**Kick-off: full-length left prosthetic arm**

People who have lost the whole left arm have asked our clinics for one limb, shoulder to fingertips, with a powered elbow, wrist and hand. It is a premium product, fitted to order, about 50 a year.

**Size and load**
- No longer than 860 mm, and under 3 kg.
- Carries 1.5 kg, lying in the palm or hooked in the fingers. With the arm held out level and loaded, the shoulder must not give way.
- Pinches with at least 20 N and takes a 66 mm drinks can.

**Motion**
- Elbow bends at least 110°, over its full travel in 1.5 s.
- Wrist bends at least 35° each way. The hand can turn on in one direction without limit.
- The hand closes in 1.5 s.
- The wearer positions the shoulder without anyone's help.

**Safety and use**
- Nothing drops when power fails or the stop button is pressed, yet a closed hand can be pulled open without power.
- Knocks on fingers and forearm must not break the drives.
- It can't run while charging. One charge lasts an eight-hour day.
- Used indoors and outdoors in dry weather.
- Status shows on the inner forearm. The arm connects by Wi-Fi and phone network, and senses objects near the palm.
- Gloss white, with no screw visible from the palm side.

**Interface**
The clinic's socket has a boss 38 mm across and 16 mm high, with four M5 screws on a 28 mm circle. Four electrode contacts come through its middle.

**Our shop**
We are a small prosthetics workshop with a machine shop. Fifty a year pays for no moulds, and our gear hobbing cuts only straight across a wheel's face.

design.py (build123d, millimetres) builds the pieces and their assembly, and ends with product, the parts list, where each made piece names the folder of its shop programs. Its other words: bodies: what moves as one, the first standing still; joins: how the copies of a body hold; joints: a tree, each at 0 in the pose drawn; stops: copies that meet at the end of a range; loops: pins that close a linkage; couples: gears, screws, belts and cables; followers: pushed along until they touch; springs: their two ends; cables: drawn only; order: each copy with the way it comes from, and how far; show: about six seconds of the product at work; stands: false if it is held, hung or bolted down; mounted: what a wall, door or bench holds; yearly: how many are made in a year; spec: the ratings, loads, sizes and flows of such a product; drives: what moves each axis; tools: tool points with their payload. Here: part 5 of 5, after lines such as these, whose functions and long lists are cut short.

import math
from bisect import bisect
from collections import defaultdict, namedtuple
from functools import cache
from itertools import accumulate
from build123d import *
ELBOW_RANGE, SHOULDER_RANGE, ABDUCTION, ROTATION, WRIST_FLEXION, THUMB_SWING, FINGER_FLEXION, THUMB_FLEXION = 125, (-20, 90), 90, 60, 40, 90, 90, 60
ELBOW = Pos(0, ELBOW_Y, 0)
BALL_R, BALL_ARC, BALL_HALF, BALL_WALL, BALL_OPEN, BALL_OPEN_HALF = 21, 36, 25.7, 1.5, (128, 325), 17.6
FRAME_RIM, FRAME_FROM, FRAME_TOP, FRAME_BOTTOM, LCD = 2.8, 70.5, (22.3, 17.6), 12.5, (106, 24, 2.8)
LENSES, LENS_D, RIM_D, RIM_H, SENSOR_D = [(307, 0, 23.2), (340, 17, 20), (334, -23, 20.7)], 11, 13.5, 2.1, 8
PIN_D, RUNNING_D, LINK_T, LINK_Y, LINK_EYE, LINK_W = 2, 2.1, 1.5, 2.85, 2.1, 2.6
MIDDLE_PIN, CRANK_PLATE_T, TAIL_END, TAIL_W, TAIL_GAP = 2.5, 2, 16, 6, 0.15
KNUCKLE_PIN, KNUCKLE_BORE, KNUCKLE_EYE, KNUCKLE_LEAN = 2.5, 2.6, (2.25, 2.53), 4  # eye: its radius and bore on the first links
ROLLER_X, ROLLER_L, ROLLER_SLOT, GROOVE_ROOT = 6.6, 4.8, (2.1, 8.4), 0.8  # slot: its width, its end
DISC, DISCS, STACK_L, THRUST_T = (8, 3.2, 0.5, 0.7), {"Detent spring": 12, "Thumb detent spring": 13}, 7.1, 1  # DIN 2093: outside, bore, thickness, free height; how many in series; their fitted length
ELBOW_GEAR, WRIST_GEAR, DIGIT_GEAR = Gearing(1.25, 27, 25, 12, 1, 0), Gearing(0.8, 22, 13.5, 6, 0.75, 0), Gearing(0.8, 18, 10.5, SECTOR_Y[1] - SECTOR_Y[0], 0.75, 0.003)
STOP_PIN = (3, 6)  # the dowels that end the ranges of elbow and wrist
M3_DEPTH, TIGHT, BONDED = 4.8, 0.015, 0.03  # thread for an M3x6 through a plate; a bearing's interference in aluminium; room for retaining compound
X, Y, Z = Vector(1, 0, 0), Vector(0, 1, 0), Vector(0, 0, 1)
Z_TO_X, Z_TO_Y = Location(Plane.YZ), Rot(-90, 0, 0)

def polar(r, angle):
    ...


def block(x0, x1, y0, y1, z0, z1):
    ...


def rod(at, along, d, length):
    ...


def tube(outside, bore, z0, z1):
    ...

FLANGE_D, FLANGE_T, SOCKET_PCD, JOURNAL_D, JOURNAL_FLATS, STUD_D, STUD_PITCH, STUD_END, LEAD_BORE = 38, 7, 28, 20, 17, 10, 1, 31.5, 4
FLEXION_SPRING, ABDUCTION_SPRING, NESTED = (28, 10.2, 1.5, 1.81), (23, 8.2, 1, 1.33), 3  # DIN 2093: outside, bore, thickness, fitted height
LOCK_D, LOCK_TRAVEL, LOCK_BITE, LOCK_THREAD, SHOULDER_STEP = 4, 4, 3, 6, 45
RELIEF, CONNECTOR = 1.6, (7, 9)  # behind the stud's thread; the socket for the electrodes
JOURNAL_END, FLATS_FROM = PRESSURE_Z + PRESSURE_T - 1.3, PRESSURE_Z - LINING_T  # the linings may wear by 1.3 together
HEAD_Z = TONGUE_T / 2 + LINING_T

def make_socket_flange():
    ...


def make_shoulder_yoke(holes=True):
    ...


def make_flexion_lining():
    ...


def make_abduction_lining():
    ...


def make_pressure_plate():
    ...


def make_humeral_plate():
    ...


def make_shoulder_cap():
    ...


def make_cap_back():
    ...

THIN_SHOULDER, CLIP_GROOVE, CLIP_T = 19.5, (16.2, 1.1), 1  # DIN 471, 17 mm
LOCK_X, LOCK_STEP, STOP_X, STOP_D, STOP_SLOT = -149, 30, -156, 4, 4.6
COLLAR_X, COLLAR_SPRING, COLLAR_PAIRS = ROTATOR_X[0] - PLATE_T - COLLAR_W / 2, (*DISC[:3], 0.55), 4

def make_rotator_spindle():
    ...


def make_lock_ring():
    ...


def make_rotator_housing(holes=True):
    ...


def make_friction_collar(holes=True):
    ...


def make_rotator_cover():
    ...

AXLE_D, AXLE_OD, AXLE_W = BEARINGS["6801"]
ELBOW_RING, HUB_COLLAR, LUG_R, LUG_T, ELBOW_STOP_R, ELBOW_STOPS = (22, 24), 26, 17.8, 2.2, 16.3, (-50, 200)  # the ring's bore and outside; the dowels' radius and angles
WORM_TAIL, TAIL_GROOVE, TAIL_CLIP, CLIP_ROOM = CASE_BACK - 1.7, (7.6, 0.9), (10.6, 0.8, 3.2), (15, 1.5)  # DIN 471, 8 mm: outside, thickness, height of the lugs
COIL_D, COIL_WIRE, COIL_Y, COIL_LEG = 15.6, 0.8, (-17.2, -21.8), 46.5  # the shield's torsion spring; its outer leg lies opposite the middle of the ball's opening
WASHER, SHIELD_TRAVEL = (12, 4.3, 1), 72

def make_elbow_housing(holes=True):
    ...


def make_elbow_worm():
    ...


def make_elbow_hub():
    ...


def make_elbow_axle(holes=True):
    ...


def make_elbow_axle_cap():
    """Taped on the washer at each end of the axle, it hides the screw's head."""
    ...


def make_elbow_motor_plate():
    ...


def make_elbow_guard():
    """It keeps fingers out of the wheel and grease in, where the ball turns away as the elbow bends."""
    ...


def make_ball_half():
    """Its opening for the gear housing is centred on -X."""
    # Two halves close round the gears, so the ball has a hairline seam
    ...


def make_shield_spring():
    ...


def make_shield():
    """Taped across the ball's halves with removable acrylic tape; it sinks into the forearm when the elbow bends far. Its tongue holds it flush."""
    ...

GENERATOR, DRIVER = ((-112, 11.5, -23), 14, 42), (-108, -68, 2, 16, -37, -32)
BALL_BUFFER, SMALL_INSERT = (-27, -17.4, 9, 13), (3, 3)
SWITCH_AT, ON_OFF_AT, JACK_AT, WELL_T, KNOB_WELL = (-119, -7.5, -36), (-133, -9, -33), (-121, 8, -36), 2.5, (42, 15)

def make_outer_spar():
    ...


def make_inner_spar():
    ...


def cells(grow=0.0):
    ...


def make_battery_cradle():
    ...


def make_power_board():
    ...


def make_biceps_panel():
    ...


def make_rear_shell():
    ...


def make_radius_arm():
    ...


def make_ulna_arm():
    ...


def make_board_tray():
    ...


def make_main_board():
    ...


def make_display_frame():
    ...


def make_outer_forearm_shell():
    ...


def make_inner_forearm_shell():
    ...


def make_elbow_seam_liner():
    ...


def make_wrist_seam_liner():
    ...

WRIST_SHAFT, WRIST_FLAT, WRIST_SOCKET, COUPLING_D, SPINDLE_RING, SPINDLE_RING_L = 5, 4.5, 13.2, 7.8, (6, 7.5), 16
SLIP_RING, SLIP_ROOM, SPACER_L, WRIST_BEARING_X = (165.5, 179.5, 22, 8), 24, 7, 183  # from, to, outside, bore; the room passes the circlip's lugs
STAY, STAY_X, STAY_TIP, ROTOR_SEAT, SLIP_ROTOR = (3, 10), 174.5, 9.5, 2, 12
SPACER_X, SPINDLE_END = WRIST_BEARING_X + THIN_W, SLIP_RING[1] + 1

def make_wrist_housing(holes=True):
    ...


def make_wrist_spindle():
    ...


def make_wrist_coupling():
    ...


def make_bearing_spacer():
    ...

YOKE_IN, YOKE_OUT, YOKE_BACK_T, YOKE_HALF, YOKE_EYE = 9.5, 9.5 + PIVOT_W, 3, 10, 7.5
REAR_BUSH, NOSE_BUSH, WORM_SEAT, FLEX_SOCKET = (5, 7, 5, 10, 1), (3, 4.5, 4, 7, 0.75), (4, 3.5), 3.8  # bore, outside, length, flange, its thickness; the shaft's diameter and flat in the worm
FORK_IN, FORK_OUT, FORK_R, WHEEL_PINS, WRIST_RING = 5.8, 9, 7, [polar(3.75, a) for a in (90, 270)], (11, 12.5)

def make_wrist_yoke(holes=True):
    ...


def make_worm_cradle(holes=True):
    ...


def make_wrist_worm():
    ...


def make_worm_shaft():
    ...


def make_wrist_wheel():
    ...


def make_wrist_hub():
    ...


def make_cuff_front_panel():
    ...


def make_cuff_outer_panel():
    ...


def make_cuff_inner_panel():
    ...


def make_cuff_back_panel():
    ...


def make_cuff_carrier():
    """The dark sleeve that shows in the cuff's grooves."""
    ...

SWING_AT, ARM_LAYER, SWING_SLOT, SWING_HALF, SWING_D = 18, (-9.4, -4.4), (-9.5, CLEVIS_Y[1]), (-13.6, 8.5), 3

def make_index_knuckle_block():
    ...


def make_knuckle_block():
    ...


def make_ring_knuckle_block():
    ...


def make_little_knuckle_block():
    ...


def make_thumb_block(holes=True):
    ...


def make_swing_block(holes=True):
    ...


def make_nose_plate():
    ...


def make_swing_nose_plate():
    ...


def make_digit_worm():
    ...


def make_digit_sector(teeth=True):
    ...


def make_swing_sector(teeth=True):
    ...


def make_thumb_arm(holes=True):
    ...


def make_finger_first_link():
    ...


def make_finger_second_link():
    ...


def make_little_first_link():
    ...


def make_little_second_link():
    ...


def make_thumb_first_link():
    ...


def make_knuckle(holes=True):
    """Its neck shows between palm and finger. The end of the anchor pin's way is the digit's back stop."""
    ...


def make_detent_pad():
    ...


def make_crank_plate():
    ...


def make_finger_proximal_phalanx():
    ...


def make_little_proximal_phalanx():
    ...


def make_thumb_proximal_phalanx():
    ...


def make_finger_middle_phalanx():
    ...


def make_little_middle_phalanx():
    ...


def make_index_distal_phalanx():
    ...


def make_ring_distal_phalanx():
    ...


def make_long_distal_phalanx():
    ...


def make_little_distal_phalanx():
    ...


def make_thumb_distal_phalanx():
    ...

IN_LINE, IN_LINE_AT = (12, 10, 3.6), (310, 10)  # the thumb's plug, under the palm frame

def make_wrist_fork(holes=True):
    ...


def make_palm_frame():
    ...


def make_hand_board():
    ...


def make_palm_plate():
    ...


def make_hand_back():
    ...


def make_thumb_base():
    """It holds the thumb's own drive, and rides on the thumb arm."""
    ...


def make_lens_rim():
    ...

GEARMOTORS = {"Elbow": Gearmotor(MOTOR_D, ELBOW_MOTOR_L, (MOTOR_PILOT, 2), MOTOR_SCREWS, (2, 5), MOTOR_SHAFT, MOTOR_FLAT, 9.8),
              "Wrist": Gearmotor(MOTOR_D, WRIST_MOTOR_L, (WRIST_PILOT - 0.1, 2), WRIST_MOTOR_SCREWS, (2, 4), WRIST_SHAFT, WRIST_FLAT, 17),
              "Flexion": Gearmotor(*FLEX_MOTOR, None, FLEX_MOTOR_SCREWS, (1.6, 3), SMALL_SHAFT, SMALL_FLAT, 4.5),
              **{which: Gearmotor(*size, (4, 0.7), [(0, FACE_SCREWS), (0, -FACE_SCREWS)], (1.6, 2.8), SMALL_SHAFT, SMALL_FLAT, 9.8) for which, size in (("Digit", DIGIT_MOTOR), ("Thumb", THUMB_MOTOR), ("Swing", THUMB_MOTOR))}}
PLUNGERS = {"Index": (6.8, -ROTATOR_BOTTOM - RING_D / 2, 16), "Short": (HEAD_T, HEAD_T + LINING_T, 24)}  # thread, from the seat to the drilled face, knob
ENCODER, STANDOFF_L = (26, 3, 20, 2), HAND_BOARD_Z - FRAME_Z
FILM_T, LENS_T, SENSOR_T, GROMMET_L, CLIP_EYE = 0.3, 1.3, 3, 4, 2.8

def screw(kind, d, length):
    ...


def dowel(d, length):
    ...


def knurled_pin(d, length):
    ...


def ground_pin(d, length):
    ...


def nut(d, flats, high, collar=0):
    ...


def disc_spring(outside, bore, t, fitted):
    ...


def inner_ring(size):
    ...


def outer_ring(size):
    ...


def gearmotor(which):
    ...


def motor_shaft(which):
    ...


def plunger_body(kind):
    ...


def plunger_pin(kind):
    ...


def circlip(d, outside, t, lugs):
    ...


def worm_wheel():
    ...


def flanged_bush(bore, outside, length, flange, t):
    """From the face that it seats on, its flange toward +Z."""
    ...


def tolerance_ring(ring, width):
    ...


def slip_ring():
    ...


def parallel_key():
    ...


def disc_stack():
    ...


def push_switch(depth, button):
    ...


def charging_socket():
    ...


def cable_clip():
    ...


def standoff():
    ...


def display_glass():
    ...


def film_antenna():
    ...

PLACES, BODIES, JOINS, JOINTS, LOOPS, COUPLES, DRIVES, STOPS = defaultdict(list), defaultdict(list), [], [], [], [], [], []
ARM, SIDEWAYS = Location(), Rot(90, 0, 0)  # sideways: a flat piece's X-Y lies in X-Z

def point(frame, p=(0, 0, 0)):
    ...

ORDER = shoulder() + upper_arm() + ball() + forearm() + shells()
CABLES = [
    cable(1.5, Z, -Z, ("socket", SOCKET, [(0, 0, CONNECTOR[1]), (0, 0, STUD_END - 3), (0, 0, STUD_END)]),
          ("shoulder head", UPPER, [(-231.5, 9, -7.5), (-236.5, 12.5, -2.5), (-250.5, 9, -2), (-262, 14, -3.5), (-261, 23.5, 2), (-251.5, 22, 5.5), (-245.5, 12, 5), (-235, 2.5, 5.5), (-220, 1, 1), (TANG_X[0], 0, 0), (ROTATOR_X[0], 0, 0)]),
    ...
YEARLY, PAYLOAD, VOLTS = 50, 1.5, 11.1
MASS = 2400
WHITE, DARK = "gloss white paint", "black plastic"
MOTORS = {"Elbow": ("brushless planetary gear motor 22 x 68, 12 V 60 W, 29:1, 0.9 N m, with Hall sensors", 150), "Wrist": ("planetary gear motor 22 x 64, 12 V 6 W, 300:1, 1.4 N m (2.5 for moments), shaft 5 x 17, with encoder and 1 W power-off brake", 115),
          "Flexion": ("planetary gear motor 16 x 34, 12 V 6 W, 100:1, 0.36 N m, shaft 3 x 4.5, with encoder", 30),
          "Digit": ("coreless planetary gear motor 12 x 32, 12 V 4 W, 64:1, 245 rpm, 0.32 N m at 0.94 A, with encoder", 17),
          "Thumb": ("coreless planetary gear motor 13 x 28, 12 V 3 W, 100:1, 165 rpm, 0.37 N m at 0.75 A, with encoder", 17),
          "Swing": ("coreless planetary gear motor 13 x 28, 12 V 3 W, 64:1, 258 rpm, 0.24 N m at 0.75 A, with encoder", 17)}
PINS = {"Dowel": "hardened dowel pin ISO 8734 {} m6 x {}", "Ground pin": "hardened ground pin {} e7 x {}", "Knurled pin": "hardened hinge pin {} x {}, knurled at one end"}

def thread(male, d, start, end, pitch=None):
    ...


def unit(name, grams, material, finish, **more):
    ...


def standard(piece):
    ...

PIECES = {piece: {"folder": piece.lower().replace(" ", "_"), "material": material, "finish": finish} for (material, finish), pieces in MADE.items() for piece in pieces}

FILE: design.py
for which, (name, grams) in MOTORS.items():
    motor = GEARMOTORS[which]
    PIECES[f"{which} gearmotor"] = unit(name, grams, "steel", "steel", threads=[thread(False, motor.screw[0], (*p, 0), (*p, -motor.screw[1])) for p in motor.holes])
    PIECES[f"{which} motor shaft"] = {"bought": name, "material": "steel", "finish": "steel"}
PLUNGER, SHORT_PLUNGER = (f"index plunger M6{size}, hardened 4 mm pin, 4 mm travel, with return spring, rest position and mushroom knob" for size in ("", ", short thread"))
SLIP_RING_UNIT, ENCODER_UNIT = "through-bore slip ring 8 x 22 x 14, 9 circuits of 2 A, axial leads, with a slot against turning", "absolute magnetic ring encoder, 12 mm bore, 14 bit, 3.3 V"
PIECES |= {
    "Flexion disc spring": unit("disc spring DIN 2093 28 x 10.2 x 1.5, 2.2 free", 6, "spring steel", "blackened steel"),
    "Abduction disc spring": unit("disc spring DIN 2093 23 x 8.2 x 1, 1.7 free", 3, "spring steel", "blackened steel"),
    "Collar disc spring": unit("disc spring DIN 2093 8 x 3.2 x 0.5, 0.7 free", 0.2, "spring steel", "blackened steel"),
    "Circlip": unit("circlip DIN 471 17 x 1", 1, "spring steel", "blackened steel", flexible=True),
    "Worm circlip": unit("circlip DIN 471 8 x 0.8", 0.2, "spring steel", "blackened steel", flexible=True),
    "Elbow wheel": unit("throated worm wheel, module 1.25, 27 teeth, right hand, single start, centre distance 25, face 12, bore 24 H7", 50, "phosphor bronze", "bronze"),
    "Elbow tolerance ring": unit("tolerance ring 22 x 24 x 12, slip torque 14 N m", 2, "stainless spring steel 301", "stainless steel"),
    "Wrist tolerance ring": unit("tolerance ring 11 x 12.5 x 6, slip torque 3.5 N m", 0.4, "stainless spring steel 301", "stainless steel"),
    "Spindle tolerance ring": unit("tolerance ring 6 x 7.5 x 16, slip torque 2.2 N m", 0.5, "stainless spring steel 301", "stainless steel"),
    **{piece: unit("PTFE-lined flanged bush {} x {} x {}, flange {} x {}".format(*size), grams, "phosphor bronze", "bronze") for piece, size, grams in (("Rear bush", REAR_BUSH, 1.1), ("Nose bush", NOSE_BUSH, 0.4))},
    "Detent roller": unit("hardened needle roller 2 x 4.8", 0.12, "bearing steel 100Cr6", "steel"),
    **{piece: unit(f"stack of {n} disc springs DIN 2093 8 x 3.2 x 0.5 in series, {n * DISC[3]:.1f} free", round(0.17 * n, 1), "spring steel", "blackened steel") for piece, n in DISCS.items()},
    "Thrust washer": unit("hardened thrust washer 3.2 x 8 x 1", 0.3, "bearing steel 100Cr6", "steel"),
    "Electrode socket": unit("push-pull socket 7 x 9, 4 poles", 2, "brass", "nickel"),
    "In-line socket": unit("wire-to-wire socket, 6 poles at 1.25 mm, 1 A", 0.3, "PA6", DARK),
    **{f"{kind} plunger": unit(name, 2, "stainless steel", "stainless steel", threads=[thread(True, LOCK_THREAD, (0, 0, 0), (0, 0, PLUNGERS[kind][0]))]) for kind, name in (("Index", PLUNGER), ("Short", SHORT_PLUNGER))},
    "Plunger pin": unit(PLUNGER, 3, "stainless steel", DARK),
    "Short plunger pin": unit(SHORT_PLUNGER, 3, "stainless steel", DARK),
    "Parallel key": unit("parallel key DIN 6885 A 4 x 4 x 14", 2, "steel", "steel"),
    "Generator": unit("moving-magnet generator 14 x 42, 15 V peak, 20 mW", 35, "steel", "steel"),
    "Elbow driver": unit("brushless motor driver module 40 x 14, 8 to 24 V, 8 A peak", 8, "FR4", DARK),
    "Battery": unit("lithium-ion pack, 3 x 18650 in series, 11.1 V 2.6 Ah 20 A, with protection, balancing and thermistor", 150, "steel", "blue plastic"),
    "Elbow encoder": unit(ENCODER_UNIT, 3, "FR4", DARK),
    "Encoder ring": unit(ENCODER_UNIT, 3, "steel", "steel"),
    "Slip ring": unit(SLIP_RING_UNIT, 9, "ABS", DARK),
    "Slip ring rotor": unit(SLIP_RING_UNIT, 4, "brass", "brass"),
    "Standoff": unit("hexagon standoff M2 x 15, female at both ends", 1, "brass", "brass", threads=[thread(False, 2, (0, 0, 0), (0, 0, STANDOFF_L))]),
    "Spacer": unit("spacer sleeve 3.2 x 6 x 14", 1, "aluminium", "aluminium"),
    "Grommet": unit("grommet sleeve 4.3 x 1.3 x 4, for a 1.5 mm lead in a 4 mm hole", 0.05, "silicone", "black rubber"),
    "Lead seal": unit("grommet sleeve 3.3 x 2.8 x 6, filled with sealant round the wires", 0.05, "silicone", "black rubber"),
    "Cable clip": unit("adhesive cable clip 8 x 8, 3.6 mm eye", 0.2, "PA6", DARK),
    "Wide washer": unit("washer ISO 7093 M4", 1, "stainless steel", "stainless steel"),
    "Lens": unit("infrared filter window 11 x 1.3", 0.3, "glass", "gloss black paint"),
    "Optical sensor": unit("infrared proximity sensor 8 x 3, 3.3 V", 0.4, "ABS", DARK),
    "Film antenna": unit("adhesive film antenna 48 x 10, cellular and Wi-Fi bands", 0.4, "PET", DARK),
    "Display glass": unit("cover glass 116 x 35 x 1.1, tinted", 10, "glass", "gloss black paint"),
    "Display": unit("bar LCD module 106 x 24 x 2.8, 3.3 V 0.4 W", 14, "glass", DARK),
    "Stop button": unit("latching push switch, M7 panel thread, 30 V 1 A", 3, "ABS", DARK, threads=[thread(True, 7, (0, 0, -WELL_T), (0, 0, 3), 0.75)]),
    "Power switch": unit("latching changeover push switch, M7 panel thread, 30 V 1 A", 2, "ABS", DARK, threads=[thread(True, 7, (0, 0, -WELL_T), (0, 0, 3), 0.75)]),
    "Panel nut": unit("slotted panel nut M7 x 0.75", 0.5, "brass", "nickel", threads=[thread(False, 7, (0, 0, 0), (0, 0, 1.8), 0.75)]),
    "Charging socket": {"bought": "JACK 5.5x2.1"},
}
for kind, name in PINS.items():
    for piece in [piece for piece in PLACES if piece.startswith(kind)]:
        d, length = piece.split()[-1].split("x")
        PIECES[piece] = unit(name.format(d, length), round(0.006 * float(d) ** 2 * int(length), 2), "stainless steel 420", "stainless steel")
PIECES |= {piece: standard(piece) for piece in PLACES if piece not in PIECES}
PIECES["Shield spring"]["flexible"] = True
PIECES["Socket flange"]["threads"] = [thread(True, STUD_D, (0, 0, JOURNAL_END + RELIEF), (0, 0, STUD_END), STUD_PITCH)]

PINCH, LOCKS = {"thumb": -2, "index": 36, "middle": 39, "ring": 48, "little": 50}, ("flexion lock", "abduction lock", "rotator lock")
SHOW = [{"move": dict.fromkeys(LOCKS, LOCK_TRAVEL), "seconds": 0.3},
        {"move": {"shoulder flexion": SHOULDER_STEP, "abduction": SHOULDER_STEP, "rotator": LOCK_STEP, "elbow": 85, "wrist rotation": 90, "thumb swing": 55}, "seconds": 1.6},
        {"move": {**dict.fromkeys(LOCKS, 0), **PINCH, "wrist flexion": -25}, "seconds": 1.5}, {"move": {"wrist rotation": 270, "wrist flexion": 25, "elbow": 45}, "seconds": 1.5},
        {"move": {**dict.fromkeys(PINCH, 0), "thumb swing": 0, "wrist flexion": 0}, "seconds": 1.6}]


def copies(piece, shape):
    return [place * shape for place in PLACES[piece]]


if __name__ == "__main__":
    assembly = Compound(children=[
        *copies("Socket flange", make_socket_flange()),  # Socket flange
        *copies("Dowel 4x22", dowel(4, 22)),  # Dowel 4x22
        *copies("Electrode socket", rod((0, 0, 0), Z, CONNECTOR[0] - BONDED, CONNECTOR[1])),  # Electrode socket
        *copies("Grommet", tube(4.3, 1.5, 0, GROMMET_L)),  # Grommet
        *copies("Flexion lining", make_flexion_lining()),  # Flexion lining
        *copies("Shoulder yoke", make_shoulder_yoke()),  # Shoulder yoke
        *copies("Pressure plate", make_pressure_plate()),  # Pressure plate
        *copies("Flexion disc spring", disc_spring(*FLEXION_SPRING)),  # Flexion disc spring
        *copies("Thin nut M10x1", nut(10, 16, 5)),  # Thin nut M10x1
        *copies("Abduction lining", make_abduction_lining()),  # Abduction lining
        *copies("Humeral plate", make_humeral_plate()),  # Humeral plate
        *copies("Dowel 5x20", dowel(5, 20)),  # Dowel 5x20
        *copies("Cap screw M8x35", screw("Cap screw", 8, 35)),  # Cap screw M8x35
        *copies("Abduction disc spring", disc_spring(*ABDUCTION_SPRING)),  # Abduction disc spring
        *copies("Lock nut M8", nut(8, 13, 6.8, 2.4)),  # Lock nut M8
        *copies("Rotator spindle", make_rotator_spindle()),  # Rotator spindle
        *copies("Friction collar", make_friction_collar()),  # Friction collar
        *copies("Pan screw M2.5x14", screw("Pan screw", 2.5, 14)),  # Pan screw M2.5x14
        *copies("Collar disc spring", disc_spring(*COLLAR_SPRING)),  # Collar disc spring
        *copies("Button screw M3x16", screw("Button screw", 3, 16)),  # Button screw M3x16
        *copies("Rotator cover", make_rotator_cover()),  # Rotator cover
        *copies("Bearing 6803 outer ring", outer_ring("6803")),  # Bearing 6803 outer ring

        *copies("Bearing 6803 inner ring", inner_ring("6803")),  # Bearing 6803 inner ring
        *copies("Lock ring", make_lock_ring()),  # Lock ring
        *copies("Circlip", circlip(CLIP_GROOVE[0], 20.6, CLIP_T, 3.8)),  # Circlip
        *copies("Rotator housing", make_rotator_housing()),  # Rotator housing
        *copies("Pan screw M2.5x6", screw("Pan screw", 2.5, 6)),  # Pan screw M2.5x6
        *copies("Dowel 4x12", dowel(4, 12)),  # Dowel 4x12
        *copies("Index plunger", plunger_body("Index")),  # Index plunger
        *copies("Short plunger", plunger_body("Short")),  # Short plunger
        *copies("Plunger pin", plunger_pin("Index")),  # Plunger pin
        *copies("Short plunger pin", plunger_pin("Short")),  # Short plunger pin
        *copies("Cap screw M5x30", screw("Cap screw", 5, 30)),  # Cap screw M5x30
        *copies("Lock nut M5", nut(5, 8, 4.7, 1.5)),  # Lock nut M5
        *copies("Inner spar", make_inner_spar()),  # Inner spar
        *copies("Button screw M3x6", screw("Button screw", 3, 6)),  # Button screw M3x6
        *copies("Elbow housing", make_elbow_housing()),  # Elbow housing
        *copies("Bearing 696 outer ring", outer_ring("696")),  # Bearing 696 outer ring
        *copies("Bearing 696 inner ring", inner_ring("696")),  # Bearing 696 inner ring
        *copies("Elbow worm", make_elbow_worm()),  # Elbow worm
        *copies("Bearing 608 outer ring", outer_ring("608")),  # Bearing 608 outer ring
        *copies("Bearing 608 inner ring", inner_ring("608")),  # Bearing 608 inner ring
        *copies("Elbow motor plate", make_elbow_motor_plate()),  # Elbow motor plate
        *copies("Elbow gearmotor", gearmotor("Elbow")),  # Elbow gearmotor
        *copies("Elbow motor shaft", motor_shaft("Elbow")),  # Elbow motor shaft
        *copies("Countersunk screw M2x8", screw("Countersunk screw", 2, 8)),  # Countersunk screw M2x8
        *copies("Cap screw M3x8", screw("Cap screw", 3, 8)),  # Cap screw M3x8
        *copies("Elbow wheel", worm_wheel()),  # Elbow wheel
        *copies("Elbow hub", make_elbow_hub()),  # Elbow hub
        *copies("Elbow tolerance ring", tolerance_ring(ELBOW_RING, ELBOW_GEAR.face)),  # Elbow tolerance ring
        *copies("Worm circlip", circlip(TAIL_GROOVE[0], *TAIL_CLIP)),  # Worm circlip
        *copies("Dowel 3x6", dowel(*STOP_PIN)),  # Dowel 3x6
        *copies("Elbow axle", make_elbow_axle()),  # Elbow axle
        *copies("Parallel key", parallel_key()),  # Parallel key
        *copies("Bearing 6801 outer ring", outer_ring("6801")),  # Bearing 6801 outer ring
        *copies("Bearing 6801 inner ring", inner_ring("6801")),  # Bearing 6801 inner ring
        *copies("Battery cradle", make_battery_cradle()),  # Battery cradle
        *copies("Generator", rod((0, 0, 0), Z, *GENERATOR[1:])),  # Generator
        *copies("Elbow driver", block(*DRIVER)),  # Elbow driver
        *copies("Insert M2x3", tube(SMALL_INSERT[0], 2, -SMALL_INSERT[1], 0)),  # Insert M2x3
        *copies("Power board", make_power_board()),  # Power board
        *copies("Pan screw M2x4", screw("Pan screw", 2, 4)),  # Pan screw M2x4
        *copies("Outer spar", make_outer_spar()),  # Outer spar
        *copies("Tapping screw 2.9x9.5", screw("Tapping screw", 2.9, 9.5)),  # Tapping screw 2.9x9.5
        *copies("Cable clip", cable_clip()),  # Cable clip
        *copies("Battery", cells()),  # Battery
        *copies("Elbow encoder", tube(ENCODER[0], AXLE_D + 2, 0, ENCODER[1])),  # Elbow encoder
        *copies("Encoder ring", tube(ENCODER[2], AXLE_D + BONDED, ENCODER[1] + 0.4, ENCODER[1] + 0.4 + ENCODER[3])),  # Encoder ring
        *copies("Shield spring", make_shield_spring()),  # Shield spring
        *copies("Ball half", make_ball_half()),  # Ball half
        *copies("Elbow guard", make_elbow_guard()),  # Elbow guard
        *copies("Shield", make_shield()),  # Shield
        *copies("Ulna arm", make_ulna_arm()),  # Ulna arm
        *copies("Wrist housing", make_wrist_housing()),  # Wrist housing
        *copies("Wrist gearmotor", gearmotor("Wrist")),  # Wrist gearmotor
        *copies("Wrist motor shaft", motor_shaft("Wrist")),  # Wrist motor shaft
        *copies("Pan screw M2x6", screw("Pan screw", 2, 6)),  # Pan screw M2x6
        *copies("Dowel 3x10", dowel(*STAY)),  # Dowel 3x10
        *copies("Wrist spindle", make_wrist_spindle()),  # Wrist spindle
        *copies("Spindle tolerance ring", tolerance_ring(SPINDLE_RING, SPINDLE_RING_L)),  # Spindle tolerance ring
        *copies("Wrist coupling", make_wrist_coupling()),  # Wrist coupling
        *copies("O-ring 23x1.5", Solid.make_torus(12.25, 0.75)),  # O-ring 23x1.5
        *copies("Bearing spacer", make_bearing_spacer()),  # Bearing spacer
        *copies("Slip ring", slip_ring()),  # Slip ring
        *copies("Slip ring rotor", tube(SLIP_ROTOR, SLIP_RING[3], 0, SPINDLE_END + ROTOR_SEAT - SLIP_RING[0])),  # Slip ring rotor
        *copies("Wrist yoke", make_wrist_yoke()),  # Wrist yoke
        *copies("Lead seal", tube(3.3, 2.9, 0, 2 * YOKE_BACK_T)),  # Lead seal
        *copies("Worm cradle", make_worm_cradle()),  # Worm cradle
        *copies("Cap screw M1.6x8", screw("Cap screw", 1.6, 8)),  # Cap screw M1.6x8
        *copies("Wrist worm", make_wrist_worm()),  # Wrist worm
        *copies("Flexion gearmotor", gearmotor("Flexion")),  # Flexion gearmotor
        *copies("Flexion motor shaft", motor_shaft("Flexion")),  # Flexion motor shaft
        *copies("Worm shaft", make_worm_shaft()),  # Worm shaft
        *copies("Rear bush", flanged_bush(*REAR_BUSH)),  # Rear bush
        *copies("Nose bush", flanged_bush(*NOSE_BUSH)),  # Nose bush
        *copies("Pan screw M2x8", screw("Pan screw", 2, 8)),  # Pan screw M2x8
        *copies("Bearing 684 outer ring", outer_ring("684")),  # Bearing 684 outer ring
        *copies("Bearing 684 inner ring", inner_ring("684")),  # Bearing 684 inner ring
        *copies("Palm frame", make_palm_frame()),  # Palm frame
        *copies("Wrist fork", make_wrist_fork()),  # Wrist fork
        *copies("Pan screw M2.5x8", screw("Pan screw", 2.5, 8)),  # Pan screw M2.5x8
        *copies("Wrist wheel", make_wrist_wheel()),  # Wrist wheel
        *copies("Wrist hub", make_wrist_hub()),  # Wrist hub
        *copies("Wrist tolerance ring", tolerance_ring(WRIST_RING, WRIST_GEAR.face)),  # Wrist tolerance ring
        *copies("Dowel 2x18", dowel(2, 18)),  # Dowel 2x18
        *copies("Swing block", make_swing_block()),  # Swing block
        *copies("Swing gearmotor", gearmotor("Swing")),  # Swing gearmotor
        *copies("Swing motor shaft", motor_shaft("Swing")),  # Swing motor shaft
        *copies("Digit gearmotor", gearmotor("Digit")),  # Digit gearmotor
        *copies("Digit motor shaft", motor_shaft("Digit")),  # Digit motor shaft
        *copies("Thumb gearmotor", gearmotor("Thumb")),  # Thumb gearmotor
        *copies("Thumb motor shaft", motor_shaft("Thumb")),  # Thumb motor shaft
        *copies("Cap screw M1.6x5", screw("Cap screw", 1.6, 5)),  # Cap screw M1.6x5
        *copies("Digit worm", make_digit_worm()),  # Digit worm
        *copies("Nose plate", make_nose_plate()),  # Nose plate
        *copies("Swing nose plate", make_swing_nose_plate()),  # Swing nose plate
        *copies("Thumb arm", make_thumb_arm()),  # Thumb arm
        *copies("Swing sector", make_swing_sector()),  # Swing sector
        *copies("Dowel 2x8", dowel(2, 8)),  # Dowel 2x8
        *copies("Dowel 3x18", dowel(SWING_D, 18)),  # Dowel 3x18
        *copies("Countersunk screw M2x12", screw("Countersunk screw", 2, 12)),  # Countersunk screw M2x12
        *copies("Pan screw M2x14", screw("Pan screw", 2, 14)),  # Pan screw M2x14
        *copies("Index knuckle block", make_index_knuckle_block()),  # Index knuckle block
        *copies("Knuckle block", make_knuckle_block()),  # Knuckle block
        *copies("Ring knuckle block", make_ring_knuckle_block()),  # Ring knuckle block
        *copies("Little knuckle block", make_little_knuckle_block()),  # Little knuckle block
        *copies("Index distal phalanx", make_index_distal_phalanx()),  # Index distal phalanx
        *copies("Finger second link", make_finger_second_link()),  # Finger second link
        *copies("Knurled pin 2x12", knurled_pin(2, 12)),  # Knurled pin 2x12
        *copies("Finger middle phalanx", make_finger_middle_phalanx()),  # Finger middle phalanx
        *copies("Knurled pin 2x20", knurled_pin(2, 20)),  # Knurled pin 2x20
        *copies("Crank plate", make_crank_plate()),  # Crank plate
        *copies("Finger first link", make_finger_first_link()),  # Finger first link
        *copies("Knuckle", make_knuckle()),  # Knuckle
        *copies("Detent pad", make_detent_pad()),  # Detent pad
        *copies("Detent spring", disc_stack()),  # Detent spring
        *copies("Thumb detent spring", disc_stack()),  # Thumb detent spring
        *copies("Thrust washer", tube(*DISC[:2], 0, THRUST_T)),  # Thrust washer
        *copies("Detent roller", rod((0, 0, 0), Z, PIN_D, ROLLER_L)),  # Detent roller
        *copies("Finger proximal phalanx", make_finger_proximal_phalanx()),  # Finger proximal phalanx
        *copies("Knurled pin 2.5x20", knurled_pin(MIDDLE_PIN, 20)),  # Knurled pin 2.5x20
        *copies("Knurled pin 2x18", knurled_pin(2, 18)),  # Knurled pin 2x18
        *copies("Digit sector", make_digit_sector()),  # Digit sector
        *copies("Dowel 2x10", dowel(2, 10)),  # Dowel 2x10
        *copies("Dowel 2.5x16", dowel(KNUCKLE_PIN, 16)),  # Dowel 2.5x16
        *copies("Dowel 2.5x10", dowel(KNUCKLE_PIN, 10)),  # Dowel 2.5x10
        *copies("Countersunk screw M2x6", screw("Countersunk screw", 2, 6)),  # Countersunk screw M2x6
        *copies("Long distal phalanx", make_long_distal_phalanx()),  # Long distal phalanx
        *copies("Ring distal phalanx", make_ring_distal_phalanx()),  # Ring distal phalanx
        *copies("Little distal phalanx", make_little_distal_phalanx()),  # Little distal phalanx
        *copies("Little second link", make_little_second_link()),  # Little second link
        *copies("Little middle phalanx", make_little_middle_phalanx()),  # Little middle phalanx
        *copies("Little first link", make_little_first_link()),  # Little first link
        *copies("Little proximal phalanx", make_little_proximal_phalanx()),  # Little proximal phalanx
        *copies("Knurled pin 2.5x18", knurled_pin(MIDDLE_PIN, 18)),  # Knurled pin 2.5x18
        *copies("Knurled pin 2x16", knurled_pin(2, 16)),  # Knurled pin 2x16
        *copies("Standoff", standoff()),  # Standoff
        *copies("In-line socket", Box(*IN_LINE, align=(Align.CENTER, Align.CENTER, Align.MIN))),  # In-line socket
        *copies("Hand board", make_hand_board()),  # Hand board
        *copies("Palm plate", make_palm_plate()),  # Palm plate
        *copies("Lens rim", make_lens_rim()),  # Lens rim
        *copies("Lens", rod((0, 0, 0), Z, LENS_D, LENS_T)),  # Lens
        *copies("Optical sensor", rod((0, 0, 0), Z, SENSOR_D, SENSOR_T)),  # Optical sensor
        *copies("Hand back", make_hand_back()),  # Hand back
        *copies("Tapping screw 2.2x9.5", screw("Tapping screw", 2.2, 9.5)),  # Tapping screw 2.2x9.5
        *copies("Thumb block", make_thumb_block()),  # Thumb block
        *copies("Thumb distal phalanx", make_thumb_distal_phalanx()),  # Thumb distal phalanx
        *copies("Thumb first link", make_thumb_first_link()),  # Thumb first link
        *copies("Thumb proximal phalanx", make_thumb_proximal_phalanx()),  # Thumb proximal phalanx
        *copies("Thumb base", make_thumb_base()),  # Thumb base
        *copies("Dowel 2.5x22", dowel(KNUCKLE_PIN, 22)),  # Dowel 2.5x22
        *copies("Button screw M3x10", screw("Button screw", 3, 10)),  # Button screw M3x10
        *copies("Ground pin 4x26", ground_pin(4, 26)),  # Ground pin 4x26
        *copies("Cuff carrier", make_cuff_carrier()),  # Cuff carrier
        *copies("Cuff front panel", make_cuff_front_panel()),  # Cuff front panel
        *copies("Cuff back panel", make_cuff_back_panel()),  # Cuff back panel
        *copies("Cuff outer panel", make_cuff_outer_panel()),  # Cuff outer panel
        *copies("Cuff inner panel", make_cuff_inner_panel()),  # Cuff inner panel
        *copies("Set screw M3x8", screw("Set screw", 3, 8)),  # Set screw M3x8
        *copies("Board tray", make_board_tray()),  # Board tray
        *copies("Film antenna", film_antenna()),  # Film antenna
        *copies("Main board", make_main_board()),  # Main board
        *copies("Tapping screw 2.2x6.5", screw("Tapping screw", 2.2, 6.5)),  # Tapping screw 2.2x6.5
        *copies("Display frame", make_display_frame()),  # Display frame
        *copies("Display glass", display_glass()),  # Display glass
        *copies("Display", Box(*LCD)),  # Display
        *copies("Radius arm", make_radius_arm()),  # Radius arm
        *copies("Wide washer", tube(*WASHER[:2], 0, WASHER[2])),  # Wide washer
        *copies("Button screw M4x6", screw("Button screw", 4, 6)),  # Button screw M4x6
        *copies("Elbow axle cap", make_elbow_axle_cap()),  # Elbow axle cap
        *copies("Rear shell", make_rear_shell()),  # Rear shell
        *copies("Stop button", push_switch(14, 8)),  # Stop button
        *copies("Power switch", push_switch(8, 4.5)),  # Power switch
        *copies("Panel nut", tube(10, 7, 0, 1.8)),  # Panel nut
        *copies("Charging socket", charging_socket()),  # Charging socket
        *copies("Thin nut M8x1", nut(8, 13, 4)),  # Thin nut M8x1
        *copies("Biceps panel", make_biceps_panel()),  # Biceps panel
        *copies("Outer forearm shell", make_outer_forearm_shell()),  # Outer forearm shell
        *copies("Elbow seam liner", make_elbow_seam_liner()),  # Elbow seam liner
        *copies("Wrist seam liner", make_wrist_seam_liner()),  # Wrist seam liner
        *copies("Inner forearm shell", make_inner_forearm_shell()),  # Inner forearm shell
        *copies("Button screw M3x8", screw("Button screw", 3, 8)),  # Button screw M3x8
        *copies("Shoulder cap", make_shoulder_cap()),  # Shoulder cap
        *copies("Insert M3x4", tube(4, 3, -4, 0)),  # Insert M3x4
        *copies("Spacer", tube(6, 3.2, 0, 2 * HEAD_Z)),  # Spacer
        *copies("Cap back", make_cap_back()),  # Cap back
        *copies("Cap screw M3x30", screw("Cap screw", 3, 30)),  # Cap screw M3x30
    ])

product = {
    "name": "Prosthetic arm",
    "yearly": YEARLY,
    "pieces": PIECES,
    "bodies": dict(BODIES),
    "joins": JOINS,
    "joints": JOINTS,
    "loops": LOOPS,
    "couples": COUPLES,
    # The ratings count 41% of the motor's work through the elbow's greased worm, 32% through the wrist's and 33% through the digits'. Elbow, wrist and digits slip above their peak; the thumb's swing doesn't.
    # A finger closes in 1.2 s. Index and middle finger pinch with 25 N against the thumb, which its worm holds.
    "drives": DRIVES,
    "stops": [*[{"joint": "shoulder flexion", "at": end, "between": ["Shoulder yoke-1", "Dowel 4x22-1"]} for end in SHOULDER_RANGE],
              *[{"joint": "abduction", "at": end, "between": ["Dowel 5x20-1", "Shoulder yoke-1"]} for end in (0, ABDUCTION)],
              *[{"joint": "rotator", "at": end, "between": ["Rotator housing-1", "Dowel 4x12-1"]} for end in (-ROTATION, ROTATION)],
              {"joint": "shield", "at": 0, "between": ["Shield-1", "Elbow seam liner-1"]}, *STOPS],
    "followers": [{"joint": "shield", "between": ["Ball half-2", "Battery cradle-1"], "toward": 1}],
    "springs": [{"copy": "Shield spring-1", "from": ["forearm", point(ELBOW, (0, COIL_Y[0] - COIL_WIRE / 2, AXLE_D / 2 - 2))],
                 "to": ["ball", point(ELBOW * Z_TO_Y, (*polar(COIL_D / 2, -COIL_LEG), -BALL_HALF + COIL_WIRE / 2))]}],
    "tools": [{"on": "Palm plate-1", "at": point(ARM, (340, 0, 30)), "payload_kg": PAYLOAD}],
    # Rails: 11.1 V from the 20 A battery through a 12 A fuse on the power board. The motor rail (11.1 V, 11.96 A at most) lies behind a MOSFET, which the stop button and the power switch open.
    # The logic rail (11.1 V, 0.25 A, 750 mA fuse) lies behind the power switch alone, so a stop keeps the encoders' counts; each board makes its 3.3 V from it, main board and hand board by a step-down converter.
    # Elbow motor (limited to 6 A, 10 N m), its Hall sensors and the ring encoder: driver module, fed by the power board. Electrodes (5 V, series resistors), generator, stop button and power switch: power board.
    # Charging socket (for an insulated 12.6 V, 0.5 A medical lithium charger): power board, through a fuse, a clamp and the off contact of the power switch, so the arm can't run while it charges.
    # Wrist rotation motor (limited to 0.85 A), its encoder and brake (0.09 A), display and antennas: main board, fed by the elbow harness (5.96 A, 6.3 A fuse, two 3 A wires a pole).
    # Wrist flexion motor (1 A), four finger motors (0.94 A each), thumb motor (0.75 A), thumb swing motor (0.45 A), their encoders and the palm sensors: hand board, whose shunts set these limits, fed through the slip ring (5.96 A, three 2 A rings a pole).
    # Without power the worms hold elbow, wrist flexion and digits, and the spring brake holds the wrist rotator. At switching on, and after a slip, the hand's drives find their open ends at low duty.
    # The wrist rotator has no end: it finds its zero by comparing the accelerometers of hand and forearm.
    "cables": CABLES,
    "order": ORDER,
    "show": SHOW,
    "stands": False,
    "mounted": ["Socket flange-1"],
    "spec": {"grams": MASS, "volts": VOLTS, "mates": [["Socket flange-1", f"PCD {SOCKET_PCD}"]]},
}
